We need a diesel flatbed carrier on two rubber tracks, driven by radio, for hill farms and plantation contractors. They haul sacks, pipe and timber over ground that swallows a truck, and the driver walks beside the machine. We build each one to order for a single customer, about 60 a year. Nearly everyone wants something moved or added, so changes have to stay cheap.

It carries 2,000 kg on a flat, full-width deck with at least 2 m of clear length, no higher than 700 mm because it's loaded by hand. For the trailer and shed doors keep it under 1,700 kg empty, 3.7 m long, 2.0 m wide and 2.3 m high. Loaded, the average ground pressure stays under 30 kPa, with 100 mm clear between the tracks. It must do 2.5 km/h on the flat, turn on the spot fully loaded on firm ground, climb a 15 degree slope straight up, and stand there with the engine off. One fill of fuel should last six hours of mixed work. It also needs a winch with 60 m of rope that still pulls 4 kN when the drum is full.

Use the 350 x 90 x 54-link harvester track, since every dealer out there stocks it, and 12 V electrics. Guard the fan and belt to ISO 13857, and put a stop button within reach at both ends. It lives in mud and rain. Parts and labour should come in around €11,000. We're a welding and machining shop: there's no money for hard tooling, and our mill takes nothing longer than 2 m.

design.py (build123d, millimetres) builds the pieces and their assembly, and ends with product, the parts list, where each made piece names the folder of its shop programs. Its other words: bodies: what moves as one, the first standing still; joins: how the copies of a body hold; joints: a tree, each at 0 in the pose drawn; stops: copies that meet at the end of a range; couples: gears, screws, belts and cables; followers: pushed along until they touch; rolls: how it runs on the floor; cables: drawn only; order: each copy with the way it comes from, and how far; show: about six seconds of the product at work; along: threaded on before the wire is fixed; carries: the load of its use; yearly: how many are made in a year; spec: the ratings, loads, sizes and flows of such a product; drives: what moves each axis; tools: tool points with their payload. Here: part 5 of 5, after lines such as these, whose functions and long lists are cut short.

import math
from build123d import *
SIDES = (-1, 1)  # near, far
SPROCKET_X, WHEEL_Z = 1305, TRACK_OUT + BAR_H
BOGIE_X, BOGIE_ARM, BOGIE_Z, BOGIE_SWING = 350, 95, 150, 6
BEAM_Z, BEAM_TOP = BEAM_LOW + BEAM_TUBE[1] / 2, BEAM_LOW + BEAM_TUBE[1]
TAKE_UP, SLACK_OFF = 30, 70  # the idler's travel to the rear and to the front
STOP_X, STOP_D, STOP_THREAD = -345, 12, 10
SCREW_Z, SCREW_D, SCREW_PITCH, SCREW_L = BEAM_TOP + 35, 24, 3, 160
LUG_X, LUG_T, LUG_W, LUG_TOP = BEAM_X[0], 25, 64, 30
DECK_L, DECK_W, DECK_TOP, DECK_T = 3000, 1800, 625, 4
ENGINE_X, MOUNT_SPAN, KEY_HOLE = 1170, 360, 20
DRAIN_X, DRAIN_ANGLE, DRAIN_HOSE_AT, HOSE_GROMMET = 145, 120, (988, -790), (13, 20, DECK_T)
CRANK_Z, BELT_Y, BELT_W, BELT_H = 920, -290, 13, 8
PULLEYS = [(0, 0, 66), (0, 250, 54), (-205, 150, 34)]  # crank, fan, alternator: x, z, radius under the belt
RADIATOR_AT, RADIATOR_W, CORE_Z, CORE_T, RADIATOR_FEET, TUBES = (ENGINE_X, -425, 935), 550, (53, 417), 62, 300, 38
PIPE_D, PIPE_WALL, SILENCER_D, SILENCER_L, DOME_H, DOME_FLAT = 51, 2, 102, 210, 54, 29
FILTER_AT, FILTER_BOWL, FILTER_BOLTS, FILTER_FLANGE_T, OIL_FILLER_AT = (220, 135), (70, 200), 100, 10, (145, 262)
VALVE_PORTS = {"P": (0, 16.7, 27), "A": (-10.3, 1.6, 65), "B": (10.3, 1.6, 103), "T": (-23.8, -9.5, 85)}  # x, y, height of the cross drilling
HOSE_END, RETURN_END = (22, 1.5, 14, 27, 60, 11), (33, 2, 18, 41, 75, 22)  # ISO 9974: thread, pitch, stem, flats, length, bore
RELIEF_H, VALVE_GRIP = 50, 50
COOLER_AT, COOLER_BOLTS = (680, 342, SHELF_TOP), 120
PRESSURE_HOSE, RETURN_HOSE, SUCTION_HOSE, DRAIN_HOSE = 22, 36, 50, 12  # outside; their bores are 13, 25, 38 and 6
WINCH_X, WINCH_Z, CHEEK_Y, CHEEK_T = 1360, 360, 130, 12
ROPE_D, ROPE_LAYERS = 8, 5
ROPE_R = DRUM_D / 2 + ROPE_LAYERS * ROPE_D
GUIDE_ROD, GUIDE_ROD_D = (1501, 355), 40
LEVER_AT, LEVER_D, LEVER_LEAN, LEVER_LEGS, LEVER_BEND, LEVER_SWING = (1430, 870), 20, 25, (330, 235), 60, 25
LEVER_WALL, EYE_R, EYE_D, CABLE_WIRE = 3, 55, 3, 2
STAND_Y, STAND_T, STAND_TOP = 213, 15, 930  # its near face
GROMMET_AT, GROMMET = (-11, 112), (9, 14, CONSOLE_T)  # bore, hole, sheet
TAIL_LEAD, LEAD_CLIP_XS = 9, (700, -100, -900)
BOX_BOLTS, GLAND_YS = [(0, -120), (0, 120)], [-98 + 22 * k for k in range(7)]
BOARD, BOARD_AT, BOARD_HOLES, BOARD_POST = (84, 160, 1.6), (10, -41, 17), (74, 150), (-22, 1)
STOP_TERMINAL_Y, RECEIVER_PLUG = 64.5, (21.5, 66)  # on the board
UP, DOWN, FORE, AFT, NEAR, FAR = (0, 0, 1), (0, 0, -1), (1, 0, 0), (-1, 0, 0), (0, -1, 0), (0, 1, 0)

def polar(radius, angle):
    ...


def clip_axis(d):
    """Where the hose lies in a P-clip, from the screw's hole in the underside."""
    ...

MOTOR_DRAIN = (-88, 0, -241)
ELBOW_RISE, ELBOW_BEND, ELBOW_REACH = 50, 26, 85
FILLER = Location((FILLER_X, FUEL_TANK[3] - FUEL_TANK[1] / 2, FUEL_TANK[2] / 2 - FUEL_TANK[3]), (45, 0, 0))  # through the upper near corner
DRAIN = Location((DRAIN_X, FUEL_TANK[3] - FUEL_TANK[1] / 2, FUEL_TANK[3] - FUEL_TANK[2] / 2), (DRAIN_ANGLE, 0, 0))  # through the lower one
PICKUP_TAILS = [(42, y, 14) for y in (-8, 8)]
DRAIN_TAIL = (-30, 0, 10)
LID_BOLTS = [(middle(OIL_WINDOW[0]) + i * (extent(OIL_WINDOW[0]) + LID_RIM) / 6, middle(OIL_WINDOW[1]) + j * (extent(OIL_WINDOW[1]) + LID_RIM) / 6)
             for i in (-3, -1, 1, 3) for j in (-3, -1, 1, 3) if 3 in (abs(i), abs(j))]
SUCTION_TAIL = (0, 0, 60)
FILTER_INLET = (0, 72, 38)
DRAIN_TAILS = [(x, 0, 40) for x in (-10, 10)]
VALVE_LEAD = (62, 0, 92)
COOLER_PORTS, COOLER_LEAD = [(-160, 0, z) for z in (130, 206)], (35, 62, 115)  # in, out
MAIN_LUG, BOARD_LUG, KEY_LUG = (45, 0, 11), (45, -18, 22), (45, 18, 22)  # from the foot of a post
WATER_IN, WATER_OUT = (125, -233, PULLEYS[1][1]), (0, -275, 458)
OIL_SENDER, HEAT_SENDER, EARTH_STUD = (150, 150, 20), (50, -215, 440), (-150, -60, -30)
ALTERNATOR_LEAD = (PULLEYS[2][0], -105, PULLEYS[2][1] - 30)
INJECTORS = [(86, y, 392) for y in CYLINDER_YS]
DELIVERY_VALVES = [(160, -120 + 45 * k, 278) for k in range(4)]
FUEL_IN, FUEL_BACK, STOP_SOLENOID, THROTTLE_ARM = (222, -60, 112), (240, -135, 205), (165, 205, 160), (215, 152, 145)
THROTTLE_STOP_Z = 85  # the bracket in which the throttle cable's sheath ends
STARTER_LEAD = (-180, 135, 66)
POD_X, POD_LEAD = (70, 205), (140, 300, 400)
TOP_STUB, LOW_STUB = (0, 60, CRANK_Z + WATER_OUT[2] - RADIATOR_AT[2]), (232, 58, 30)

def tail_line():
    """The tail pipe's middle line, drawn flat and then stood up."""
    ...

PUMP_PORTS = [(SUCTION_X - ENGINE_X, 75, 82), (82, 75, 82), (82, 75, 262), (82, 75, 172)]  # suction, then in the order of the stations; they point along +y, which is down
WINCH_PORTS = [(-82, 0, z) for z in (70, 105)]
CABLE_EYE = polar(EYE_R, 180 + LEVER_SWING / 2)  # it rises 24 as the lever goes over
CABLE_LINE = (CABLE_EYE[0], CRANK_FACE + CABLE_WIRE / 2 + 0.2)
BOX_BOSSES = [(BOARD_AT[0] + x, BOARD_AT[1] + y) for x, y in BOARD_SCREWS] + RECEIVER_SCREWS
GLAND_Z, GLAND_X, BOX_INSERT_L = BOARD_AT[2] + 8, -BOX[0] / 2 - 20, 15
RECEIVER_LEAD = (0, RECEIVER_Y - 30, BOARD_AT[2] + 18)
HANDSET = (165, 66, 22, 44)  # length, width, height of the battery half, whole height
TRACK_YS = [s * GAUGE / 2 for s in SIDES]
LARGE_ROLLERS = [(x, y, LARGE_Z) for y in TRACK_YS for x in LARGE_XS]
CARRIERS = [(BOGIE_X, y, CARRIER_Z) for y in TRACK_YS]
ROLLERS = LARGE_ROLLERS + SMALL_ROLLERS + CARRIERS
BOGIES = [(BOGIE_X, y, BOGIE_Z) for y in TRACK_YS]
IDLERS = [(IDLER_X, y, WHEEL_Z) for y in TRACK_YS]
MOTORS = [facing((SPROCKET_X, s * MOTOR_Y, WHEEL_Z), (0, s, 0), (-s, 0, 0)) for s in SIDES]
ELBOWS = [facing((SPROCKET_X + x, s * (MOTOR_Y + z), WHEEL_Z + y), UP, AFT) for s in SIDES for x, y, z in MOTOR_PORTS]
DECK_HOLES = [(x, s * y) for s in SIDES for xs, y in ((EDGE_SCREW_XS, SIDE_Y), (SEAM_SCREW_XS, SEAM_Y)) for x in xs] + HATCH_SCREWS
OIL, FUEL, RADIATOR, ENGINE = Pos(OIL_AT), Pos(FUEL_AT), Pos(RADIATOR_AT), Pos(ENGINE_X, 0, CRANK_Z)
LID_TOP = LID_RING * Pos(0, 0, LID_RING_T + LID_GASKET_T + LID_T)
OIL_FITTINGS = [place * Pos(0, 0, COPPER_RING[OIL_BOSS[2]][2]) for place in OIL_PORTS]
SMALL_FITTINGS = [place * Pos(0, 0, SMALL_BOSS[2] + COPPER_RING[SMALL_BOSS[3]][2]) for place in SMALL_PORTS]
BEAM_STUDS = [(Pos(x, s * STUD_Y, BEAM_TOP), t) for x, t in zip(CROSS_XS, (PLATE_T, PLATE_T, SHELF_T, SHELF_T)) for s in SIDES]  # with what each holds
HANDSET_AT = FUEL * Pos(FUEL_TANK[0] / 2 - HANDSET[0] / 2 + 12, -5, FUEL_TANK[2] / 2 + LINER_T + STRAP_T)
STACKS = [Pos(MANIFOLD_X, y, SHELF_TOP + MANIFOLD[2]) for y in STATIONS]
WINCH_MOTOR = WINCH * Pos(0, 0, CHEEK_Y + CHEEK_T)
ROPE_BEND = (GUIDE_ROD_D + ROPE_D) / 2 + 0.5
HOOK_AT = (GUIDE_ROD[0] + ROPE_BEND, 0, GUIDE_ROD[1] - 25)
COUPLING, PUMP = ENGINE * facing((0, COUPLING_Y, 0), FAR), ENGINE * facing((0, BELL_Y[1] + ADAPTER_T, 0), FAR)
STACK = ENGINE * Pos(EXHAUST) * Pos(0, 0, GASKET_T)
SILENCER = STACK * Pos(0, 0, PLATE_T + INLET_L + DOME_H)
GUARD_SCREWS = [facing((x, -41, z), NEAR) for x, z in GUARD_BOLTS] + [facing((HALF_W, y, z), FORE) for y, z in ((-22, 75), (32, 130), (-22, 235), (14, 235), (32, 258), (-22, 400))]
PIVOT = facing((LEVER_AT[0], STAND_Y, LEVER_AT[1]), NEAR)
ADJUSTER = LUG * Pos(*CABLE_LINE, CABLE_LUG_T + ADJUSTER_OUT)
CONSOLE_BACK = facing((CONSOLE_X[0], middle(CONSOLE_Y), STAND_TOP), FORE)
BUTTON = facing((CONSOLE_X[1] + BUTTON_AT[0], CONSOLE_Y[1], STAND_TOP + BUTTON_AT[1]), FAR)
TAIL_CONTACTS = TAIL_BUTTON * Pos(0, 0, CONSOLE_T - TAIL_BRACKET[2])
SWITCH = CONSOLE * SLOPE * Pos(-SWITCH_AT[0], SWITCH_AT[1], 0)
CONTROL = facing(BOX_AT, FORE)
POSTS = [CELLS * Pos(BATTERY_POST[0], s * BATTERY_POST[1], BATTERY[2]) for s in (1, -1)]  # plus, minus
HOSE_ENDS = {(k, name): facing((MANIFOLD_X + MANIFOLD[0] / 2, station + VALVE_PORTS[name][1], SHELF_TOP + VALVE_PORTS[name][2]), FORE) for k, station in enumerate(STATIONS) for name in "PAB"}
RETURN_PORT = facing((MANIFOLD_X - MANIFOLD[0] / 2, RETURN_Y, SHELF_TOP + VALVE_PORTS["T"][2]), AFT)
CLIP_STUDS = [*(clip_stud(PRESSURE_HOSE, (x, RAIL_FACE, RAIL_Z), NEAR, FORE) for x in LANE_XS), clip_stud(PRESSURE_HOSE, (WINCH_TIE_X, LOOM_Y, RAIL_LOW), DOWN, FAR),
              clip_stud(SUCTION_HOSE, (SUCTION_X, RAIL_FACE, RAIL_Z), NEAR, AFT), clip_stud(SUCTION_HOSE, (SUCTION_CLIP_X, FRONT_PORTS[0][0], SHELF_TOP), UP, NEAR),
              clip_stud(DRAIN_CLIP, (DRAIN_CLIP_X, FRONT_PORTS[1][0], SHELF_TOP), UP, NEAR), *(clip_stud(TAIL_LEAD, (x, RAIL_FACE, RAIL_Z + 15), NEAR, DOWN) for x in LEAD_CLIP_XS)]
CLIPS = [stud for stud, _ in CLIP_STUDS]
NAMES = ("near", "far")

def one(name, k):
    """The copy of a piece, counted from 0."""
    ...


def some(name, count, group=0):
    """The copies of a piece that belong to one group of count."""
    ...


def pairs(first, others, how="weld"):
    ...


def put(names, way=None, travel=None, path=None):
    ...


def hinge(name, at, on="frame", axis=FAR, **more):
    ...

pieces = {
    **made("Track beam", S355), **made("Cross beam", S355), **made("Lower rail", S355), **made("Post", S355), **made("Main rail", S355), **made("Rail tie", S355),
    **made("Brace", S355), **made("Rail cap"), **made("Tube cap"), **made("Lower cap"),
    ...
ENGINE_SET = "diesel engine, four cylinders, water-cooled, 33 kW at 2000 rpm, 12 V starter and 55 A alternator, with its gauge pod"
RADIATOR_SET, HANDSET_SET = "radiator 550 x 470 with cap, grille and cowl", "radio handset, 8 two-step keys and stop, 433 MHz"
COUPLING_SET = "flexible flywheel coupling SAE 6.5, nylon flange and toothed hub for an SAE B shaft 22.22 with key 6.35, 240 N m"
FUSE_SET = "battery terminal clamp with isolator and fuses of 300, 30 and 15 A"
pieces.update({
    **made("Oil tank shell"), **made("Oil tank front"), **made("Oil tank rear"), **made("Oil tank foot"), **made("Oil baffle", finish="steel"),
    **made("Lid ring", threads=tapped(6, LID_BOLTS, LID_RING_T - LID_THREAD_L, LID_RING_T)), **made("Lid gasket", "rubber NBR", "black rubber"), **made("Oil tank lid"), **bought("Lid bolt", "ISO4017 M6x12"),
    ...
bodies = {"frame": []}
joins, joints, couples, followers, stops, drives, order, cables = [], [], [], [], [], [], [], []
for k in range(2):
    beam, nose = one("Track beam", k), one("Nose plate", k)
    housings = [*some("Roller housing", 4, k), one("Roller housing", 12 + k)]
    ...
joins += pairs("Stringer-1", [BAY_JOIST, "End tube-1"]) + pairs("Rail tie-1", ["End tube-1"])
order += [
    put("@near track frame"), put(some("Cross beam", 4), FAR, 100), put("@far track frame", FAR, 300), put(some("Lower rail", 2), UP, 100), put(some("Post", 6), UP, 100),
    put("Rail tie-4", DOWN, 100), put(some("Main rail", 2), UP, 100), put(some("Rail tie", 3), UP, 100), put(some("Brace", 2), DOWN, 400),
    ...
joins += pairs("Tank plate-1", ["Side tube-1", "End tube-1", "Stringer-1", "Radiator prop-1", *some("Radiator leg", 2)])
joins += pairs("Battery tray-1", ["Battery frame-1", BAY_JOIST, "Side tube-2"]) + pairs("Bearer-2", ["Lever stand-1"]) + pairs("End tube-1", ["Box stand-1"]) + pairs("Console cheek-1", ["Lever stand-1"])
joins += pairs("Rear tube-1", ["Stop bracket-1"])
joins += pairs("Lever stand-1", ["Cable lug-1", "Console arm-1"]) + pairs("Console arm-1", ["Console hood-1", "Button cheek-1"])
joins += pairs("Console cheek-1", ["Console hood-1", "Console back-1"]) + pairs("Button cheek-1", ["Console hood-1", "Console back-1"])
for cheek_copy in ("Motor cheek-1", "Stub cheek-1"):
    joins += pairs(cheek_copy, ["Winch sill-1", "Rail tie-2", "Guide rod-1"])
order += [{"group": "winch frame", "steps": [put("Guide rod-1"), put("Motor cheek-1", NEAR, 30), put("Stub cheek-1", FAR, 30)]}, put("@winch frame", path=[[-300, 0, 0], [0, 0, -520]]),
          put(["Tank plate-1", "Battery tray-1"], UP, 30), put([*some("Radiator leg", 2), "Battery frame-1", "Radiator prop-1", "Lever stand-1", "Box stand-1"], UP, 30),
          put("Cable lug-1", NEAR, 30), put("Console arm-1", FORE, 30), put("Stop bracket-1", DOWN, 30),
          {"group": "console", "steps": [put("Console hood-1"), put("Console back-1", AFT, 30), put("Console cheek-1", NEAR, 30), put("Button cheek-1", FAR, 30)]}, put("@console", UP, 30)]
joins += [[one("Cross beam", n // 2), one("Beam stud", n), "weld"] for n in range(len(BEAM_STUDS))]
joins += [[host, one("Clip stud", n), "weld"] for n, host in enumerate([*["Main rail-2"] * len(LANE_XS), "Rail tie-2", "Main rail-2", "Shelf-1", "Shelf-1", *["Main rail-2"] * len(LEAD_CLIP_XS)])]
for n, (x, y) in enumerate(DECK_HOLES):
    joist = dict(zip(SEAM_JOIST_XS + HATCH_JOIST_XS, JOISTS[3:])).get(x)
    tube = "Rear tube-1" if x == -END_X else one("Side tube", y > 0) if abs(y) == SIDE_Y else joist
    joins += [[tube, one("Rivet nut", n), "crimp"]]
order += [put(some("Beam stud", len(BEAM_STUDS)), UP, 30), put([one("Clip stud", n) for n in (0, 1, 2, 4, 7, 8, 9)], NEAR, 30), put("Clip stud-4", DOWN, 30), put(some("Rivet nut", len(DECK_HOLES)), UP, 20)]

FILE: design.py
# End play of rollers and idlers: the first cup is pressed home on a plain shim, and its cone onto the collar. The step from the collar to the other
# support washer is then gauged, and the second cup's shim pack is chosen for 0.05 to 0.10. A dial gauge checks it once the nuts are tight.
def fit_roller(numbers, k):
    """Steps that fill the housings of these rollers on side k. The inner bearing and wheel wait for the axle, which comes from outside."""
    s = SIDES[k]
    inner, outer, inward, out = [2 * n + 1 - k for n in numbers], [2 * n + k for n in numbers], (0, -s, 0), (0, s, 0)
    steps = [put(one("Roller circlip", i), way, 50) for ends, way in ((inner, inward), (outer, out)) for i in ends]
    over_the_beam = [[0, -36 * s, 0], [0, 0, 125], [0, 400 * s, 0]]
    for ends, way, travel in ((inner, inward, 50), (outer, out, 130)):
        for i in ends:
            path = over_the_beam if ends is inner and ROLLERS[i // 2] in CARRIERS else None
            steps += [put(one(name, i), way, travel, path) for name in ("Roller support washer", "Roller shim")]
            steps += [put(names, way, travel, path) for names in ([one("Roller inner ring", i), one("Roller outer ring", i)], one("Roller seal", i), wheel_at(i))]
        if ends is inner:
            steps += [put([one("Roller axle", n) for n in numbers], out, 260)]
        steps += [put([one(name, i) for i in ends], way, 36) for name in ("Axle washer", "Axle nut")]
    return steps


def wheel_at(i):
    large = 2 * len(LARGE_ROLLERS)
    return one("Large wheel", i) if i < large else one("Small wheel", i - large)


def bearing_parts(n):
    return [one("Roller housing", n), *(copy for name in ("Roller outer ring", "Roller circlip", "Roller support washer", "Roller shim", "Roller seal") for copy in some(name, 2, n))]


# Running gear. Each sprocket is held by eight bolts of class 10.9, whose friction carries 2.3 times the motor's peak torque.
for k, (name, s) in enumerate(zip(NAMES, SIDES)):
    out, inward, track, sprocket = (0, s, 0), (0, -s, 0), one("Track", k), one("Sprocket", k)
    fixed, rocking = [4 * k + n for n in range(4)] + [12 + k], [8 + 2 * k, 9 + 2 * k]
    motor = ("Near motor-1", "Far motor-1")[k]

    bodies[f"{name} sprocket"] = [one("Motor shaft", k), one("Sprocket hub", k), one("End washer", k), one("End bolt", k), sprocket, *some("Sprocket bolt", 8, k)]
    joints += [hinge(f"{name} sprocket", (SPROCKET_X, TRACK_YS[k], WHEEL_Z))]
    drives += [{"joint": f"{name} sprocket", "by": [motor, one("Motor shaft", k)], "rated": 1870, "peak": 2140, "speed": 280, "brake": True}]  # the relief valve sets the peak: 13.6 kN a track

    bodies[f"{name} bogie"] = [one("Rocker", k), one("Pivot boss", k), *some("Pivot bush", 2, k), *bearing_parts(rocking[0]), *bearing_parts(rocking[1])]
    joints += [hinge(f"{name} bogie", BOGIES[k], range=[-BOGIE_SWING, BOGIE_SWING], holds_by="load")]
    stops += [{"joint": f"{name} bogie", "at": end * BOGIE_SWING, "between": [one("Rocker", k), one("Track beam", k)]} for end in SIDES]
    joins += pairs(one("Rocker", k), [one("Pivot boss", k), *(one("Roller housing", n) for n in rocking)]) + pairs(one("Pivot boss", k), some("Pivot bush", 2, k), "press")

    for n in fixed + rocking:
        roller = f"roller {n + 1}"
        bodies[roller] = [one("Roller axle", n), *some("Roller inner ring", 2, n), wheel_at(2 * n), wheel_at(2 * n + 1), *some("Axle washer", 2, n), *some("Axle nut", 2, n)]
        joints += [hinge(roller, ROLLERS[n], f"{name} bogie" if n in rocking else "frame")]
        joins += pairs(one("Roller axle", n), some("Roller inner ring", 2, n), "press") + pairs(one("Roller housing", n), some("Roller seal", 2, n) + some("Roller outer ring", 2, n), "press")
        joins += pairs(one("Roller housing", n), some("Roller circlip", 2, n), "snap")
        couples += [{"follows": roller, "drive": f"{name} sprocket", "between": [wheel_at(2 * n), sprocket], "belt": track}]

    bodies[f"{name} fork"] = [one("Slide", k), one("Yoke", k), one("Idler axle", k), *some("Fork plate", 2, k), *some("Idler inner ring", 2, k), *some("Seal sleeve", 2, k), *some("Axle nut", 2, 14 + k)]
    bodies[f"{name} idler"] = [one("Idler", k), *some("Idler outer ring", 2, k), *some("Idler circlip", 2, k), *some("Idler support washer", 2, k), *some("Idler shim", 2, k), *some("Idler seal", 2, k)]
    bodies[f"{name} tension screw"] = [one("Tension screw", k)]
    joints += [{"name": f"{name} fork", "type": "slide", "on": "frame", "moves": f"{name} fork", "at": [STOP_X, TRACK_YS[k], BEAM_Z], "axis": list(FORE), "range": [-TAKE_UP, SLACK_OFF]},
               hinge(f"{name} idler", IDLERS[k], f"{name} fork")]
    # The jam nut is slackened before the screw is turned, and tightened after; it has no joint of its own
    turns = [way * 360 / SCREW_PITCH for way in (-TAKE_UP, SCREW_L - LUG_T)]
    joints += [{**hinge(f"{name} tension screw", (LUG_X, TRACK_YS[k], SCREW_Z), "frame", FORE, range=turns), "type": "screw", "pitch": SCREW_PITCH, "comes_out": True}]
    followers += [{"joint": f"{name} fork", "between": [one("Yoke", k), one("Tension screw", k)], "toward": 1}]  # the track's tension holds the yoke on the screw
    stops += [{"joint": f"{name} fork", "at": end, "between": [one("Slide", k), one("Stop bolt", k)]} for end in (-TAKE_UP, SLACK_OFF)]
    couples += [{"follows": f"{name} idler", "drive": f"{name} sprocket", "between": [one("Idler", k), sprocket], "belt": track}]
    joins += pairs(one("Yoke", k), [one("Slide", k), *some("Fork plate", 2, k)]) + pairs(one("Idler axle", k), some("Idler inner ring", 2, k), "press")
    joins += pairs(one("Idler", k), some("Idler outer ring", 2, k) + some("Idler seal", 2, k), "press") + pairs(one("Idler", k), some("Idler circlip", 2, k), "snap")

    idler_steps = [put(one("Idler", k)), put(one("Idler circlip", 2 * k), NEAR, 50), put(one("Idler circlip", 2 * k + 1), FAR, 50), put(one("Idler axle", k), NEAR, 150)]
    for i, way in ((2 * k, NEAR), (2 * k + 1, FAR)):
        idler_steps += [put(one(part, i), way, 90) for part in ("Idler support washer", "Idler shim")]
        idler_steps += [put([one("Idler inner ring", i), one("Idler outer ring", i)], way, 90), *(put(one(part, i), way, 70) for part in ("Seal sleeve", "Idler seal"))]
    order += [
        {"group": f"{name} bogie", "steps": [put(one("Rocker", k)), put(one("Pivot boss", k), NEAR, 60), put(one("Roller housing", rocking[0]), AFT, 40), put(one("Roller housing", rocking[1]), FORE, 40),
                                            put(one("Pivot bush", 2 * k), NEAR, 40), put(one("Pivot bush", 2 * k + 1), FAR, 40), *fit_roller(rocking, k)]},
        put(f"@{name} bogie", DOWN, 150), put(one("Pivot pin", k), inward, 120), put(one("Pivot washer", k), out, 30), put(one("Pivot nut", k), out, 30), *fit_roller(fixed, k),
        put(some("Guide bar", 2, k), DOWN, 120), put(some("Guide bolt", 4, k), out, 30),
        {"group": f"{name} fork", "steps": [put(one("Yoke", k)), put(one("Slide", k), FORE, 30), put(one("Fork plate", 2 * k), NEAR, 30), put(one("Fork plate", 2 * k + 1), FAR, 30)]},
        put(f"@{name} fork", AFT, 260), put(one("Stop bolt", k), out, 110), put(one("Stop nut", k), inward, 25),
        {"group": f"{name} tension screw", "steps": [put(one("Tension screw", k)), put(one("Tension locknut", k), AFT, 140)]}, put(f"@{name} tension screw", FORE, 120),
        {"group": f"{name} idler", "steps": idler_steps}, put(f"@{name} idler", AFT, 200), put(one("Axle nut", 28 + 2 * k), NEAR, 40), put(one("Axle nut", 29 + 2 * k), FAR, 40),
        put([motor, one("Motor shaft", k)], inward, 120), put(some("Motor bolt", 4, k)[2:], inward, 45),
        put(some("Motor bolt", 4, k)[:2], path=[[0, -45 * s, 0], [0, 0, 140], [0, 400 * s, 0]]), put(one("Sprocket hub", k), out, 100), put(sprocket, out, 80),
        put(some("Sprocket bolt", 8, k), out, 45), put(one("End washer", k), out, 30), put(one("End bolt", k), out, 45),
        {"put": [track], "in_place": "wound"}]  # it is endless: laid over the sprocket and the slackened idler with the side jacked up, then tensioned

# Oil tank and valve shelf
joins += pairs("Oil tank shell-1", ["Oil tank front-1", "Oil tank rear-1", "Oil baffle-1", "Lid ring-1", "Small boss-4", "Small boss-5", *some("Oil tank foot", 2)])
joins += pairs("Oil tank front-1", ["Suction boss-1", "Oil boss-1", "Oil baffle-1"]) + pairs("Oil tank lid-1", ["Oil boss-2"])

order += [
    {"group": "oil tank front", "steps": [put("Oil tank front-1"), put(["Suction boss-1", "Oil boss-1"], FORE, 30)]},
    {"group": "oil tank", "steps": [put("Oil tank shell-1"), put("Oil baffle-1", FORE, 540), put("@oil tank front", FORE, 50), put("Oil tank rear-1", AFT, 30),
                                    put(["Lid ring-1", "Small boss-4"], UP, 30), put([*some("Oil tank foot", 2), "Small boss-5"], DOWN, 30),
                                    put(["Suction ring-1", "Oil ring-1"], FORE, 30), put(["Suction strainer-1", "Drain fitting-1"], FORE, 210)]},
    put("@oil tank", path=[[0, 0, 56], [-870, 0, 0], [0, 0, -520]]), put("Small ring-5", DOWN, 20), put("Oil plug-1", DOWN, 30), put("Small ring-4", UP, 150), put("Breather-1", UP, 150),
    {"group": "oil tank lid", "steps": [put("Oil tank lid-1"), put("Oil boss-2", UP, 30), put("Return filter-1", UP, 220), put(some("Filter bolt", 2), UP, 30), put(some("Filter nut", 2), DOWN, 20)]},
    put("Lid gasket-1", UP, 150), put("@oil tank lid", UP, 340), put(some("Lid bolt", len(LID_BOLTS)), UP, 150), put("Oil ring-2", UP, 30), put("Oil filler-1", UP, 220),  # the tank is washed out before its lid goes on
    {"group": "shelf", "steps": [put("Shelf-1"), put(["Clip stud-6", "Clip stud-7"], UP, 30)]}, put("@shelf", path=[[0, 0, 190], [0, -1400, 0]]),
    put(some("Beam washer", len(BEAM_STUDS)), UP, 100), put(some("Beam nut", len(BEAM_STUDS)), UP, 100),
    {"group": "valve block", "steps": [put("Manifold-1"), put(some("Hose end", len(HOSE_ENDS)), FORE, 30), put("Return end-1", AFT, 30), put("Gallery plug-1", NEAR, 30), put("Gallery plug-2", FAR, 30),
                                       put([*some("Relief valve", 2), "Winch relief-1"], UP, 30), *(put([one("Valve body", n), *some("Valve coil", 2, n)], UP, 30) for n in range(3)),
                                       put(some("Valve screw", 12), UP, 140)]},
    put("@valve block", path=[[0, 0, 3], [350, 0, 0], [0, 0, -560]]), put("Oil cooler-1", path=[[0, 0, 24], [380, 0, 0], [0, 0, -540]]), put(some("Shelf bolt", 4), DOWN, 30)]

# Winch
bodies["winch"] = ["Drum barrel-1", *some("Drum flange", 2), "Drive hub-1", "Bearing hub-1", "Drum outer ring-1", "Winch shaft-1", "Rope-1"]
bodies["hook"] = ["Hook-1"]
joints += [hinge("winch", (WINCH_X, 0, WINCH_Z)),
           {"name": "hook", "type": "cord", "on": "frame", "moves": "hook", "at": [HOOK_AT[0], 0, GUIDE_ROD[1]], "axis": list(DOWN), "range": [0, 200]}]  # the rope pays out 65 m along the ground; the range is the hook's drop to it
couples += [{"follows": "hook", "drive": "winch", "ratio": math.radians(ROPE_R), "drum": "Rope-1"}]
drives += [{"joint": "winch", "by": ["Winch motor-1", "Winch shaft-1"], "rated": 450, "peak": 450, "speed": 250, "brake": True}]
joins += pairs("Drum barrel-1", some("Drum flange", 2)) + [["Drum flange-1", "Drive hub-1", "weld"], ["Drum flange-2", "Bearing hub-1", "weld"], ["Rope-1", "Drum barrel-1", "linked"],
                                                           ["Bearing hub-1", "Drum outer ring-1", "press"], ["Stub axle-1", "Drum inner ring-1", "press"]]
order += [{"group": "drive end", "steps": [put("Drum flange-1"), put("Drive hub-1", NEAR, 60)]}, {"group": "bearing end", "steps": [put("Drum flange-2"), put("Bearing hub-1", FAR, 40)]},
          {"group": "drum", "steps": [put("Drum barrel-1"), put("@drive end", NEAR, 60), put("@bearing end", FAR, 40),
                                      put(["Drum outer ring-1", "Drum inner ring-1"], FAR, 30), {"put": ["Rope-1"], "in_place": "wound"}]},
          put("@drum", path=[[-150, 0, 0], [0, 0, -500]]), {"group": "stub axle", "steps": [put("Stub axle-1"), put("Drum shim-1", NEAR, 30)]},
          put("@stub axle", path=[[0, 140, 0], [0, 0, -450]]), put(some("Stub bolt", 3), path=[[0, 130, 0], [0, 0, -450]]),
          put(["Winch motor-1", "Winch shaft-1"], path=[[0, -75, 0], [0, 0, 60], [0, -95, 0], [300, 0, 0]]),
          put(some("Winch bolt", 2), path=[[0, -30.5, 0], [0, 0, 80], [0, -110, 0], [300, 0, 0]]), put("Hook-1", FORE, 50)]

# Engine, pump, exhaust and radiator
bodies["crank"] = ["Crankshaft-1", "Coupling-1", "Coupling hub-1", *some("Coupling bolt", 6), "Pump shaft-1"]
bodies["fan"], bodies["alternator"] = ["Fan-1"], ["Alternator rotor-1"]
joints += [hinge(name, (ENGINE_X + x, BELT_Y, CRANK_Z + z)) for name, (x, z, _) in zip(("crank", "fan", "alternator"), PULLEYS)]
couples += [{"follows": name, "drive": "crank", "between": [bodies[name][0], "Crankshaft-1"], "belt": "Fan belt-1"} for name in ("fan", "alternator")]
drives += [{"joint": "crank", "by": ["Engine block-1", "Crankshaft-1"], "rated": 157, "peak": 170, "speed": 12000}]
joins += pairs("Inlet pipe-1", ["Exhaust flange-1", "Silencer end-1"]) + pairs("Silencer shell-1", some("Silencer end", 2) + some("Baffle", 2)) + pairs("Tail pipe-1", ["Silencer end-2"])
joins += pairs("Front band-1", ["Front guard-1", "Front grille-1"]) + pairs("Rear band-1", ["Rear guard-1", "Rear grille-1"])


def unit(what):
    return [one(name, 0) for name, piece in pieces.items() if piece.get("bought") == what]


def mount(kind, n):
    return [one(f"{kind} rubber", n), *some(f"{kind} plate", 2, n)]


order += [
    *(put(mount("Engine mount", n), UP, 30) for n in range(4)), put(some("Bearer bolt", 4), path=[[0, 0, -65], [0, -100, 0], [0, 0, 600]]),
    {"group": "power unit", "steps": [put(unit(ENGINE_SET)), put(unit(COUPLING_SET), FAR, 60), put(some("Coupling bolt", 6), FAR, 60), put("Pump adapter-1", FAR, 30), put(some("Adapter bolt", 8), FAR, 40),
                                      put(["Pump-1", "Pump shaft-1"], FAR, 70), put(some("Pump bolt", 2), path=[[0, 31, 0], [0, 0, 200]])]},
    put("@power unit", path=[[0, 0, 5], [-25, 0, 0], [0, 0, 500]]), *(put(bolt, UP, 25) for bolt in some("Foot bolt", 4)),
    {"group": "silencer", "steps": [put("Silencer shell-1"), put("Baffle-1", DOWN, 30), put("Baffle-2", UP, 30), put("Silencer end-1", DOWN, 30), put("Silencer end-2", UP, 30),
                                    put("Tail pipe-1", UP, 30), put("Inlet pipe-1", DOWN, 30), put("Exhaust flange-1", DOWN, 30)]},
    put("Exhaust gasket-1", UP, 100), put("@silencer", UP, 300), put(some("Exhaust bolt", 2), UP, 28),
    {"group": "radiator", "steps": [put(unit(RADIATOR_SET) + ["Radiator side-2", *some("Guard screw", len(GUARD_SCREWS))[1:]]), *(put(mount("Mount", n), DOWN, 30) for n in range(2))]},
    put("@radiator", path=[[-8, 0, 2], [0, -200, 0]]), put(some("Leg bolt", 2), DOWN, 25),
    {"group": "front guard", "steps": [put("Front guard-1"), put("Front band-1", FAR, 30), put("Front grille-1", FAR, 30)]}, put("@front guard", FORE, 480),
    {"group": "rear guard", "steps": [put("Rear guard-1"), put("Rear band-1", FAR, 30), put("Rear grille-1", FAR, 30)]}, put("@rear guard", AFT, 350),
    put(some("Cowl bolt", 4), FAR, 14), put("Radiator stay-1", FORE, 30), put(some("Stay bolt", 3), FORE, 25)]

# Hand lever and controls
bodies["lever"] = ["Lever crank-1", "Lever-1", "Lever grip-1"]
joints += [hinge("lever", (LEVER_AT[0], STAND_Y, LEVER_AT[1]), range=[0, LEVER_SWING], holds_by=["Friction washer-1", "Lever crank-1"])]
stops += [{"joint": "lever", "at": end, "between": ["Lever crank-1", "Lever stop-1"]} for end in (0, LEVER_SWING)]
joins += [["Lever crank-1", "Lever-1", "weld"], ["Lever-1", "Lever grip-1", "press"], ["Console back-1", "Grommet-1", "snap"]]
order += [
    {"group": "lever", "steps": [put("Lever crank-1"), put("Lever-1", NEAR, 30), put("Lever grip-1", UP, 60)]},
    put(["Friction washer-1", "Lever stop-1"], NEAR, 30), put("@lever", NEAR, 30), put("Disc spring-1", NEAR, 30), put("Lever bolt-1", NEAR, 50), put("Lever nut-1", FAR, 25),
    {"group": "cable adjuster", "steps": [put("Cable adjuster-1"), put("Adjuster nut-1", UP, 20)]}, put("@cable adjuster", DOWN, 30),
    put("Grommet-1", AFT, 15), put("Radio switch-1", path=[list(SWITCH.z_axis.direction * -12), [0, 0, -190], [0, 30, 0], [150, 0, 0]]), put("Switch boot-1", SWITCH.z_axis.direction, 20),
    put("Stop button-1", FAR, 30), put("Stop contacts-1", path=[[0, -15, 0], [0, 0, -135], [150, 0, 0]]), put("Stop button-2", AFT, 30), put("Stop contacts-2", FORE, 20),
    put("Control box-1", FORE, 120), put(some("Box bolt", 2), AFT, 22), put(["Driver board-1", "Receiver-1"], FORE, 60), put(some("Board screw", len(BOX_BOSSES)), FORE, 60),
    put("Box lid-1", FORE, 30), put(some("Lid screw", 4), FORE, 25)]

# Battery
joins += pairs("Battery-1", ["Fuse clamp-1", "Earth clamp-1"], "clamp")
order += [put("Battery-1", UP, 50), put(["Battery clamp-1", "Earth clamp-1"], UP, 50), put(unit(FUSE_SET), UP, 50),
          put(some("Battery rod", 2), UP, 280), put(some("Battery nut", 2), path=[[0, 0, -90], [0, 300, 0]]), put(some("Battery nut", 2, 1), UP, 30)]

# Fuel tank and handset
joins += pairs("Fuel tank shell-1", [*some("Fuel tank end", 2), *some("Tank rim", 2), *some("Small boss", 3), "Filler neck-1"]) + pairs("Tank plate-1", some("Tank pad", 2), "glue")
joins += [[one("Tank strap", k), one("Strap liner", k), "clamp"] for k in range(2)]
joins += pairs("Tank plate-1", ["Hose grommet-1"], "snap") + pairs("Handset back-1", ["Tank strap-2", "Tank rim-2"], "rests")
FILLER_WAY, DRAIN_WAY = FILLER.z_axis.direction, DRAIN.z_axis.direction
order += [
    {"group": "fuel tank", "steps": [put("Fuel tank shell-1"), put("Fuel tank end-1", AFT, 30), put("Fuel tank end-2", FORE, 30), put("Tank rim-1", AFT, 30), put("Tank rim-2", FORE, 30),
                                     put("Filler neck-1", FILLER_WAY, 40), put(some("Small boss", 2), UP, 30), put("Small boss-3", DRAIN_WAY, 30),
                                     put(some("Small ring", 2), UP, 20), put("Small ring-3", DRAIN_WAY, 20),
                                     put(["Fuel pickup-1", "Tank vent-1"], UP, 250), put("Drain cock-1", DRAIN_WAY, 30), put("Filler cap-1", FILLER_WAY, 30)]},
    put(some("Tank pad", 2), UP, 20), put("Hose grommet-1", UP, 15), put("@fuel tank", NEAR, 420), put(some("Strap spacer", 2), NEAR, 100),
    put(some("Strap liner", 2), UP, 100), put(some("Tank strap", 2), UP, 260), put(some("Strap bolt", 2), UP, 100), put(some("Anchor bolt", 2), UP, 25),
    put(some("Strap nut", 4)[1::2], path=[[0, 0, -15], [0, -150, 0], [0, 0, -65], [0, -400, 0]]), put(some("Strap nut", 4)[::2], path=[[0, 0, -80], [0, -200, 0]]),
    put(unit(HANDSET_SET), UP, 30)]


def point(place, local):
    return tuple((place * Pos(local)).position)


def lay(d, finish, *corners, bend=3.4, start="frame", end="frame"):
    """A hose or cable along straight runs from corner to corner, each rounded to so many diameters."""
    corners = [Vector(corner) for corner in corners]
    ways = [(b - a).normalized() for a, b in zip(corners, corners[1:])]
    through = [[start, corners[0], ways[0]]]
    for corner, before, after in zip(corners[1:], ways, ways[1:]):
        half = math.radians(before.get_angle(after)) / 2
        reach = bend * d * math.tan(half)
        crown = corner + (after - before).normalized() * bend * d * (1 / math.cos(half) - 1)
        through += [["frame", corner - before * reach, before], ["frame", crown, (before + after).normalized()], ["frame", corner + after * reach, after]]
    through += [[end, corners[-1], ways[-1]]]
    return [{"d": d, "finish": finish, "through": [[body, list(at), list(way)] for body, at, way in through]}]


def hose_end(station, name, out=0):
    return point(HOSE_ENDS[station, name], (0, 0, HOSE_END[4] + out))


def in_clip(n):
    return point(CLIPS[n], clip_axis(CLIP_STUDS[n][1]))


def beyond(at, dx=0, dy=0, dz=0):
    return at[0] + dx, at[1] + dy, at[2] + dz


# Oil: tank, strainer, pump. Each section feeds one station: 50 l/min at up to 16 MPa a track, 16 l/min at 11 MPa the winch. A proportional valve meters its oil to
# the motor and passes the rest to the common return; centred, it vents both motor hoses, so that the brake sets. The return runs through cooler and filter.
# Each travel motor has a case drain.
# Pressure hoses are compact wire-braid, DN13, 22.5 MPa, for bends down to R70; they lie at R75. Return and suction hoses are SAE 100R4 with a wire helix,
# DN25 and DN38, for R76 and R127; they lie at R122 and R170, and are clipped on the tails of tank, cooler and filter.
HOSE, WIRE, PALE = "black rubber", "black plastic", "#dfe3dc plastic"
suction, *outlets = (point(PUMP, at) for at in PUMP_PORTS)
cooler_in, cooler_out = (point(Pos(COOLER_AT), at) for at in COOLER_PORTS)
rail, shelf, strainer = in_clip(4), in_clip(5), point(OIL_FITTINGS[0], SUCTION_TAIL)
cables += lay(SUCTION_HOSE, HOSE, suction, beyond(suction, dz=-60), beyond(rail, dz=90), (*rail[:2], shelf[2]), beyond(shelf, dx=120), beyond(shelf, dx=-100), beyond(strainer, dx=70), strainer)
for k, (outlet, fall, rise) in enumerate(zip(outlets, (55, 110, 60), (120, 95, 130))):
    lane, inlet, level = in_clip(k), hose_end(k, "P"), 420
    cables += lay(PRESSURE_HOSE, HOSE, outlet, beyond(outlet, dz=-fall), beyond(lane, dz=rise), (*lane[:2], level), (lane[0] - 30, inlet[1], level), beyond(inlet, dx=175), inlet)
gallery, filter_in = point(RETURN_PORT, (0, 0, RETURN_END[4])), point(LID_TOP * Pos(*FILTER_AT, 0), FILTER_INLET)
cables += lay(RETURN_HOSE, HOSE, gallery, (395, *gallery[1:]), (395, *cooler_in[1:]), cooler_in)
cables += lay(RETURN_HOSE, HOSE, cooler_out, beyond(cooler_out, dx=-46), (374, cooler_out[1], filter_in[2]), (filter_in[0], cooler_out[1], filter_in[2]), filter_in)
for k, s in enumerate(SIDES):
    for name, elbow, run in zip("BA", ELBOWS[2 * k:], (60, 90)):
        mouth = point(elbow, (ELBOW_REACH, 0, ELBOW_RISE))
        cables += lay(PRESSURE_HOSE, HOSE, hose_end(2 * k, name), hose_end(2 * k, name, run), beyond(mouth, dx=-60), mouth)
    mouth, tail = point(MOTORS[k], (-s * MOTOR_DRAIN[0], *MOTOR_DRAIN[1:])), point(OIL_FITTINGS[1], DRAIN_TAILS[k])
    held = beyond(in_clip(6), dy=s * (DRAIN_HOSE / 2 + 0.2))
    cables += lay(DRAIN_HOSE, HOSE, mouth, beyond(mouth, dx=-70), (1120, s * 300, 258), (1100, held[1], 258), beyond(held, dx=100), beyond(held, dx=-120), beyond(tail, dx=120), tail)
for name, at, run in zip("AB", WINCH_PORTS, (110, 70)):
    mouth = point(WINCH_MOTOR, at)
    cables += lay(PRESSURE_HOSE, HOSE, hose_end(1, name), hose_end(1, name, run), beyond(mouth, dx=-175, dz=25), beyond(mouth, dx=-75), mouth)

# Coolant, fuel and throttle
low_stub, water_in, filler = point(RADIATOR, LOW_STUB), point(ENGINE, WATER_IN), point(RADIATOR, (-48, 0, CORE_Z[1] + 66))
feed, back = (point(SMALL_FITTINGS[0], at) for at in PICKUP_TAILS)
fuel_in, fuel_back = point(ENGINE, FUEL_IN), point(ENGINE, FUEL_BACK)
cables += lay(42, HOSE, point(ENGINE, WATER_OUT), point(RADIATOR, TOP_STUB))
cables += lay(34, HOSE, low_stub, (1435, -255, low_stub[2]), (1435, *water_in[1:]), water_in, bend=3.1)
cables += lay(7, HOSE, filler, (932, *filler[1:]), (884, -436, 1378), (884, -455, 1000), (880, -470, 860))
cables += lay(13, PALE, feed, (1490, feed[1], 888), (1500, -230, 850), (1505, -60, 890), (1480, -90, 975), beyond(fuel_in, dz=-40), fuel_in)
cables += lay(13, PALE, back, (1470, back[1], 892), (1490, -400, 930), (1490, -305, 1020), (1475, -250, 1110), beyond(fuel_back, dx=55), fuel_back)
cock = point(SMALL_FITTINGS[2], DRAIN_TAIL)
cables += lay(11, "#b9b2b0 plastic", cock, (1200, DRAIN_HOSE_AT[1], DECK_TOP + 7), (*DRAIN_HOSE_AT, DECK_TOP + 40), (*DRAIN_HOSE_AT, 500))
for valve, injector in zip(DELIVERY_VALVES, INJECTORS):
    valve, injector = point(ENGINE, valve), point(ENGINE, injector)
    cables += lay(6, "steel", valve, beyond(valve, dz=22), (1296, injector[1] + 34, valve[2] + 22), beyond(injector, 40, 34, 24), beyond(injector, dz=24), injector, bend=3.2)
lanyard = point(HANDSET_AT, (HANDSET[0] / 2, 0, HANDSET[2] / 2))
cables += lay(3, "black fabric", lanyard, beyond(lanyard, 14), beyond(lanyard, 6, -34, -135), beyond(lanyard, 6, 8, -135), beyond(lanyard, 14, 6), beyond(lanyard, dy=6), bend=3.1)  # the handset's wrist strap
# The throttle wire hooks into the crank with a Z-bend, and draws the governor's arm, which is part of the engine and has no joint here
eye, socket, arm = point(PIVOT, (*CABLE_EYE, CABLE_LINE[1])), point(ADJUSTER, (0, 0, 2)), point(ENGINE, THROTTLE_ARM)
bracket = (*arm[:2], CRANK_Z + THROTTLE_STOP_Z)
cables += lay(CABLE_WIRE, "steel", eye, socket, start="lever") + lay(CABLE_WIRE, "steel", bracket, arm)
cables += lay(5, WIRE, socket, (*socket[:2], 690), (bracket[0], 105, 690), (bracket[0], 105, 830), beyond(bracket, dz=-60), bracket, bend=8)
cables += [{"d": ROPE_D, "finish": "#9c9892 steel", "through": [
    ["frame", [WINCH_X + polar(ROPE_R + 4, 60)[0], 0, WINCH_Z + polar(ROPE_R + 4, 60)[1]], [polar(1, -30)[0], 0, polar(1, -30)[1]]],
    ["frame", [GUIDE_ROD[0] + polar(ROPE_BEND, 56)[0], 0, GUIDE_ROD[1] + polar(ROPE_BEND, 56)[1]], [polar(1, -34)[0], 0, polar(1, -34)[1]]],
    ["frame", [HOOK_AT[0], 0, GUIDE_ROD[1]], list(DOWN)], ["hook", list(HOOK_AT), list(DOWN)]]}]

# Electrics, all at 12 V, from the isolator and three fuses on the battery's positive post.
# Battery rail, 100 Ah and 400 A to crank: 300 A fuse, 35 mm2 to the starter; 35 mm2 back from the block. The alternator feeds it 55 A on 10 mm2.
# Board rail, 30 A fuse, 4 mm2 out and back through one two-hole gland to J1. On the board a 7.5 A fuse feeds the cooler's fan (J6, 5 A), and one of 15 A the stop rail.
# Key rail, 15 A fuse, 2.5 mm2 to the key in the gauge pod, and on to the radio switch. From there two stop channels run through the two contacts of the
#   button on the console, then by a four-core lead through those of the button at the tail and back, to J7. Each has a 2 A fuse on the board; the first also feeds the receiver.
#   From the pod one wire goes to the starter's solenoid, and one through the charge lamp to the alternator.
# Stop rail: through two 16 A relays in series, each held by one stop channel and one of the receiver's watchdog contacts. The receiver reads the voltage behind
#   each relay, and won't start if one has welded. The rail feeds the fuel solenoid (J5, 1.5 A) and six high-side switches for the valve coils (J2 to J4, 2.5 A each
#   and three at a time), so a lead that chafes to the frame blows the fuse and moves nothing. When the rail drops, the valves centre, the spring brakes set and the engine stops.
# The receiver pulses the switches: a key's first step creeps, its second gives 0.77 m/s, and every start and stop is ramped over 1.5 s, which is 0.05 g.
# Oil pressure and coolant temperature go to the gauges on one wire each, and return through the block. There are no encoders.
plus, board_feed, key_feed, minus = (point(post, at) for post, at in ((POSTS[0], MAIN_LUG), (POSTS[0], BOARD_LUG), (POSTS[0], KEY_LUG), (POSTS[1], MAIN_LUG)))
starter, earth, alternator, pod = (point(ENGINE, at) for at in (STARTER_LEAD, EARTH_STUD, ALTERNATOR_LEAD, POD_LEAD))
oil, heat, solenoid = (point(ENGINE, at) for at in (OIL_SENDER, HEAT_SENDER, (STOP_SOLENOID[0], STOP_SOLENOID[1] - 20, STOP_SOLENOID[2] - 22)))
terminals = [point(CONTROL, (BOARD_AT[0] - BOARD[0] / 2 + 4, y, GLAND_Z)) for y in GLAND_YS]
grommet, fan_lead = point(CONSOLE_BACK, (*GROMMET_AT, 0)), point(Pos(COOLER_AT), COOLER_LEAD)
cables += lay(11, "red plastic", plus, beyond(plus, dy=-50), (915, 380, 900), (915, 70, starter[2]), beyond(starter, dy=-65), starter)
cables += lay(11, WIRE, minus, beyond(minus, dy=-100), (minus[0], *earth[1:]), earth)
cables += lay(7, "red plastic", starter, beyond(starter, dy=-60), beyond(alternator, dy=50), alternator)
for s, lug, finish in zip(SIDES, (board_feed, beyond(minus, dx=7, dy=6, dz=5)), ("red plastic", WIRE)):
    terminal = beyond(terminals[5], dz=2 * s)
    cables += lay(4, finish, lug, beyond(lug, dy=-30), (lug[0] + 20, 330 - 4 * s, 700 + 3 * s), (1345, 330 - 4 * s, 700 + 3 * s), beyond(terminal, dy=-130 - 4 * s), terminal)
cables += lay(4, "red plastic", key_feed, beyond(key_feed, dy=-40), (975, 400, 1000), (1000, 328, 1136), (pod[0], 328, 1146), beyond(pod, dy=6, dz=-60), beyond(pod, dy=6))
cables += lay(5, WIRE, starter, beyond(starter, dy=-36), beyond(starter, dy=-36, dz=130), (1000, 320, 1130), (pod[0], 320, 1140), beyond(pod, dz=-60), pod)
cables += lay(3, WIRE, beyond(alternator, dz=6), beyond(alternator, dy=30, dz=6), (982, 99, 1122), (994, 324, 1137), (pod[0] - 6, 324, 1148), beyond(pod, dx=-6, dz=-60), beyond(pod, dx=-6))
cables += lay(4, WIRE, oil, beyond(oil, dx=25), (1300, 240, 1040), (1300, 272, 1100), beyond(pod, dz=-80), pod)
cables += lay(4, WIRE, heat, beyond(heat, dx=70), (1290, 225, heat[2]), (1305, 262, 1285), beyond(pod, dz=-35), pod)
cables += lay(5, WIRE, pod, (pod[0] + 6, *grommet[1:]), (1385, *grommet[1:]), point(SWITCH, (0, -8, -24)))
cables += lay(5, WIRE, point(SWITCH, (0, 8, -24)), point(BUTTON, (0, -8, -47)))
stop_terminal = point(CONTROL, (BOARD_AT[0] - BOARD[0] / 2 + 4, BOARD_AT[1] + STOP_TERMINAL_Y, GLAND_Z))
cables += lay(5, WIRE, point(BUTTON, (0, 8, -47)), point(BUTTON, (-10, 40, -85)), (1372, 305, 880), beyond(terminals[6], dy=-112), beyond(terminals[6], dy=-10), stop_terminal)
first, last, tail_contacts = in_clip(7), in_clip(9), point(TAIL_CONTACTS, (0, 0, -47))
cables += lay(TAIL_LEAD, WIRE, point(BUTTON, (0, 0, -47)), point(BUTTON, (0, 0, -130)), (1392, 285, 725), (1300, 305, 725), (1050, 380, 725), (1000, 400, first[2]),
              beyond(first, dx=200), beyond(last, dx=-100), beyond(tail_contacts, dx=160), tail_contacts)
leads = [point(stack, beyond(VALVE_LEAD, dz=RELIEF_H)) for stack in STACKS[::-1]] + [fan_lead]
for k, (terminal, lead, d, run) in enumerate(zip([*terminals[:3], terminals[4]], leads, (8, 8, 8, 7), (170, 150, 130, 45))):
    held, drop = beyond(in_clip(3), dy=-4.3 * SIDES[k // 2], dz=-4.3 * SIDES[k % 2]), beyond(terminal, dy=-82 - 11 * k)
    cables += lay(d, WIRE, terminal, drop, (*drop[:2], held[2]), beyond(held, dx=35), beyond(held, dx=-run), beyond(lead, dx=150), lead)
cables += lay(6, WIRE, terminals[3], beyond(terminals[3], dy=-60), (1366, 300, 800), (1345, 190, 900), beyond(solenoid, dz=-50), solenoid)
cables += lay(7, WIRE, point(CONTROL, RECEIVER_LEAD), point(CONTROL, (BOARD_AT[0] + RECEIVER_PLUG[0], BOARD_AT[1] + RECEIVER_PLUG[1], BOARD_AT[2] + BOARD[2] + 1)))

# The clips go on with the hoses, and the deck plates last.
for path, clips in (([[0, -120, 0], [0, 0, -600]], {0: "Hose clip-1", 1: "Hose clip-2", 2: "Hose clip-3", 4: "Suction clip-1"}), ([[0, 0, -560]], {3: "Hose clip-4"}),
                    ([[0, 0, 30]], {5: "Suction clip-2", 6: "Drain clip-1"}), ([[0, -20, 0]], dict(enumerate(some("Lead clip", len(LEAD_CLIP_XS)), 7)))):
    order += [put(clips.values(), path=path), *(put([one(name, n) for n in clips], path=path) for name in ("Clip washer", "Clip nut"))]
DECK = ["Deck plate-1", "Far deck plate-1", "Hatch-1"]
order += [put(some("Motor elbow", len(ELBOWS)), UP, 30), put(DECK, UP, 50), put(some("Deck screw", len(DECK_HOLES)), UP, 30)]

product = {
    "name": "Diesel rubber-track flatbed carrier", "yearly": 60,
    "pieces": pieces, "bodies": bodies, "joins": joins, "joints": joints, "stops": stops, "couples": couples, "followers": followers, "drives": drives, "cables": cables, "order": order,
    "rolls": {"along": list(FORE), "wheels": [[f"{name} sprocket", one("Sprocket", k)] for k, name in enumerate(NAMES)]},
    "tools": [{"on": "Deck plate-1", "at": [0, 0, DECK_TOP], "payload_kg": 2000}],
    "carries": [{"on": DECK, "newtons": 19600}],
    "show": [{"move": {"lever": 20, "crank": 360}, "seconds": 1}, {"move": {"roll": 1500, "crank": 1440}, "seconds": 2, "steady": True},
             {"move": {"winch": 105, "crank": 1800}, "seconds": 1}, {"move": {"winch": 0, "crank": 2160}, "seconds": 1},
             {"move": {"roll": 0, "crank": 3240, "lever": 0}, "seconds": 2, "steady": True}],
    "spec": {"grams": 1450000, "size": [None, DECK_W, None], "volts": 12, "loads": [{"joint": drive["joint"], "newton_metres": drive["rated"]} for drive in drives], "flows": [
        {"of": "oil", "bar": 160, "in": list(hose_end(0, "P", -3)), "out": list(point(STACKS[0], (*VALVE_PORTS["P"][:2], RELIEF_H + 20))), "bore": 10},
        {"of": "oil", "bar": 5, "in": list(point(STACKS[0], (*VALVE_PORTS["T"][:2], RELIEF_H + 20))), "out": list(point(RETURN_PORT, (0, 0, RETURN_END[4] - 3))), "bore": 10},
        {"of": "exhaust gas", "bar": 0.1, "in": list(point(STACK, (0, 0, -30))), "out": list(point(SILENCER * Pos(0, 0, SILENCER_L + DOME_H), tail_line() @ 0.95)), "bore": 15}]},
}
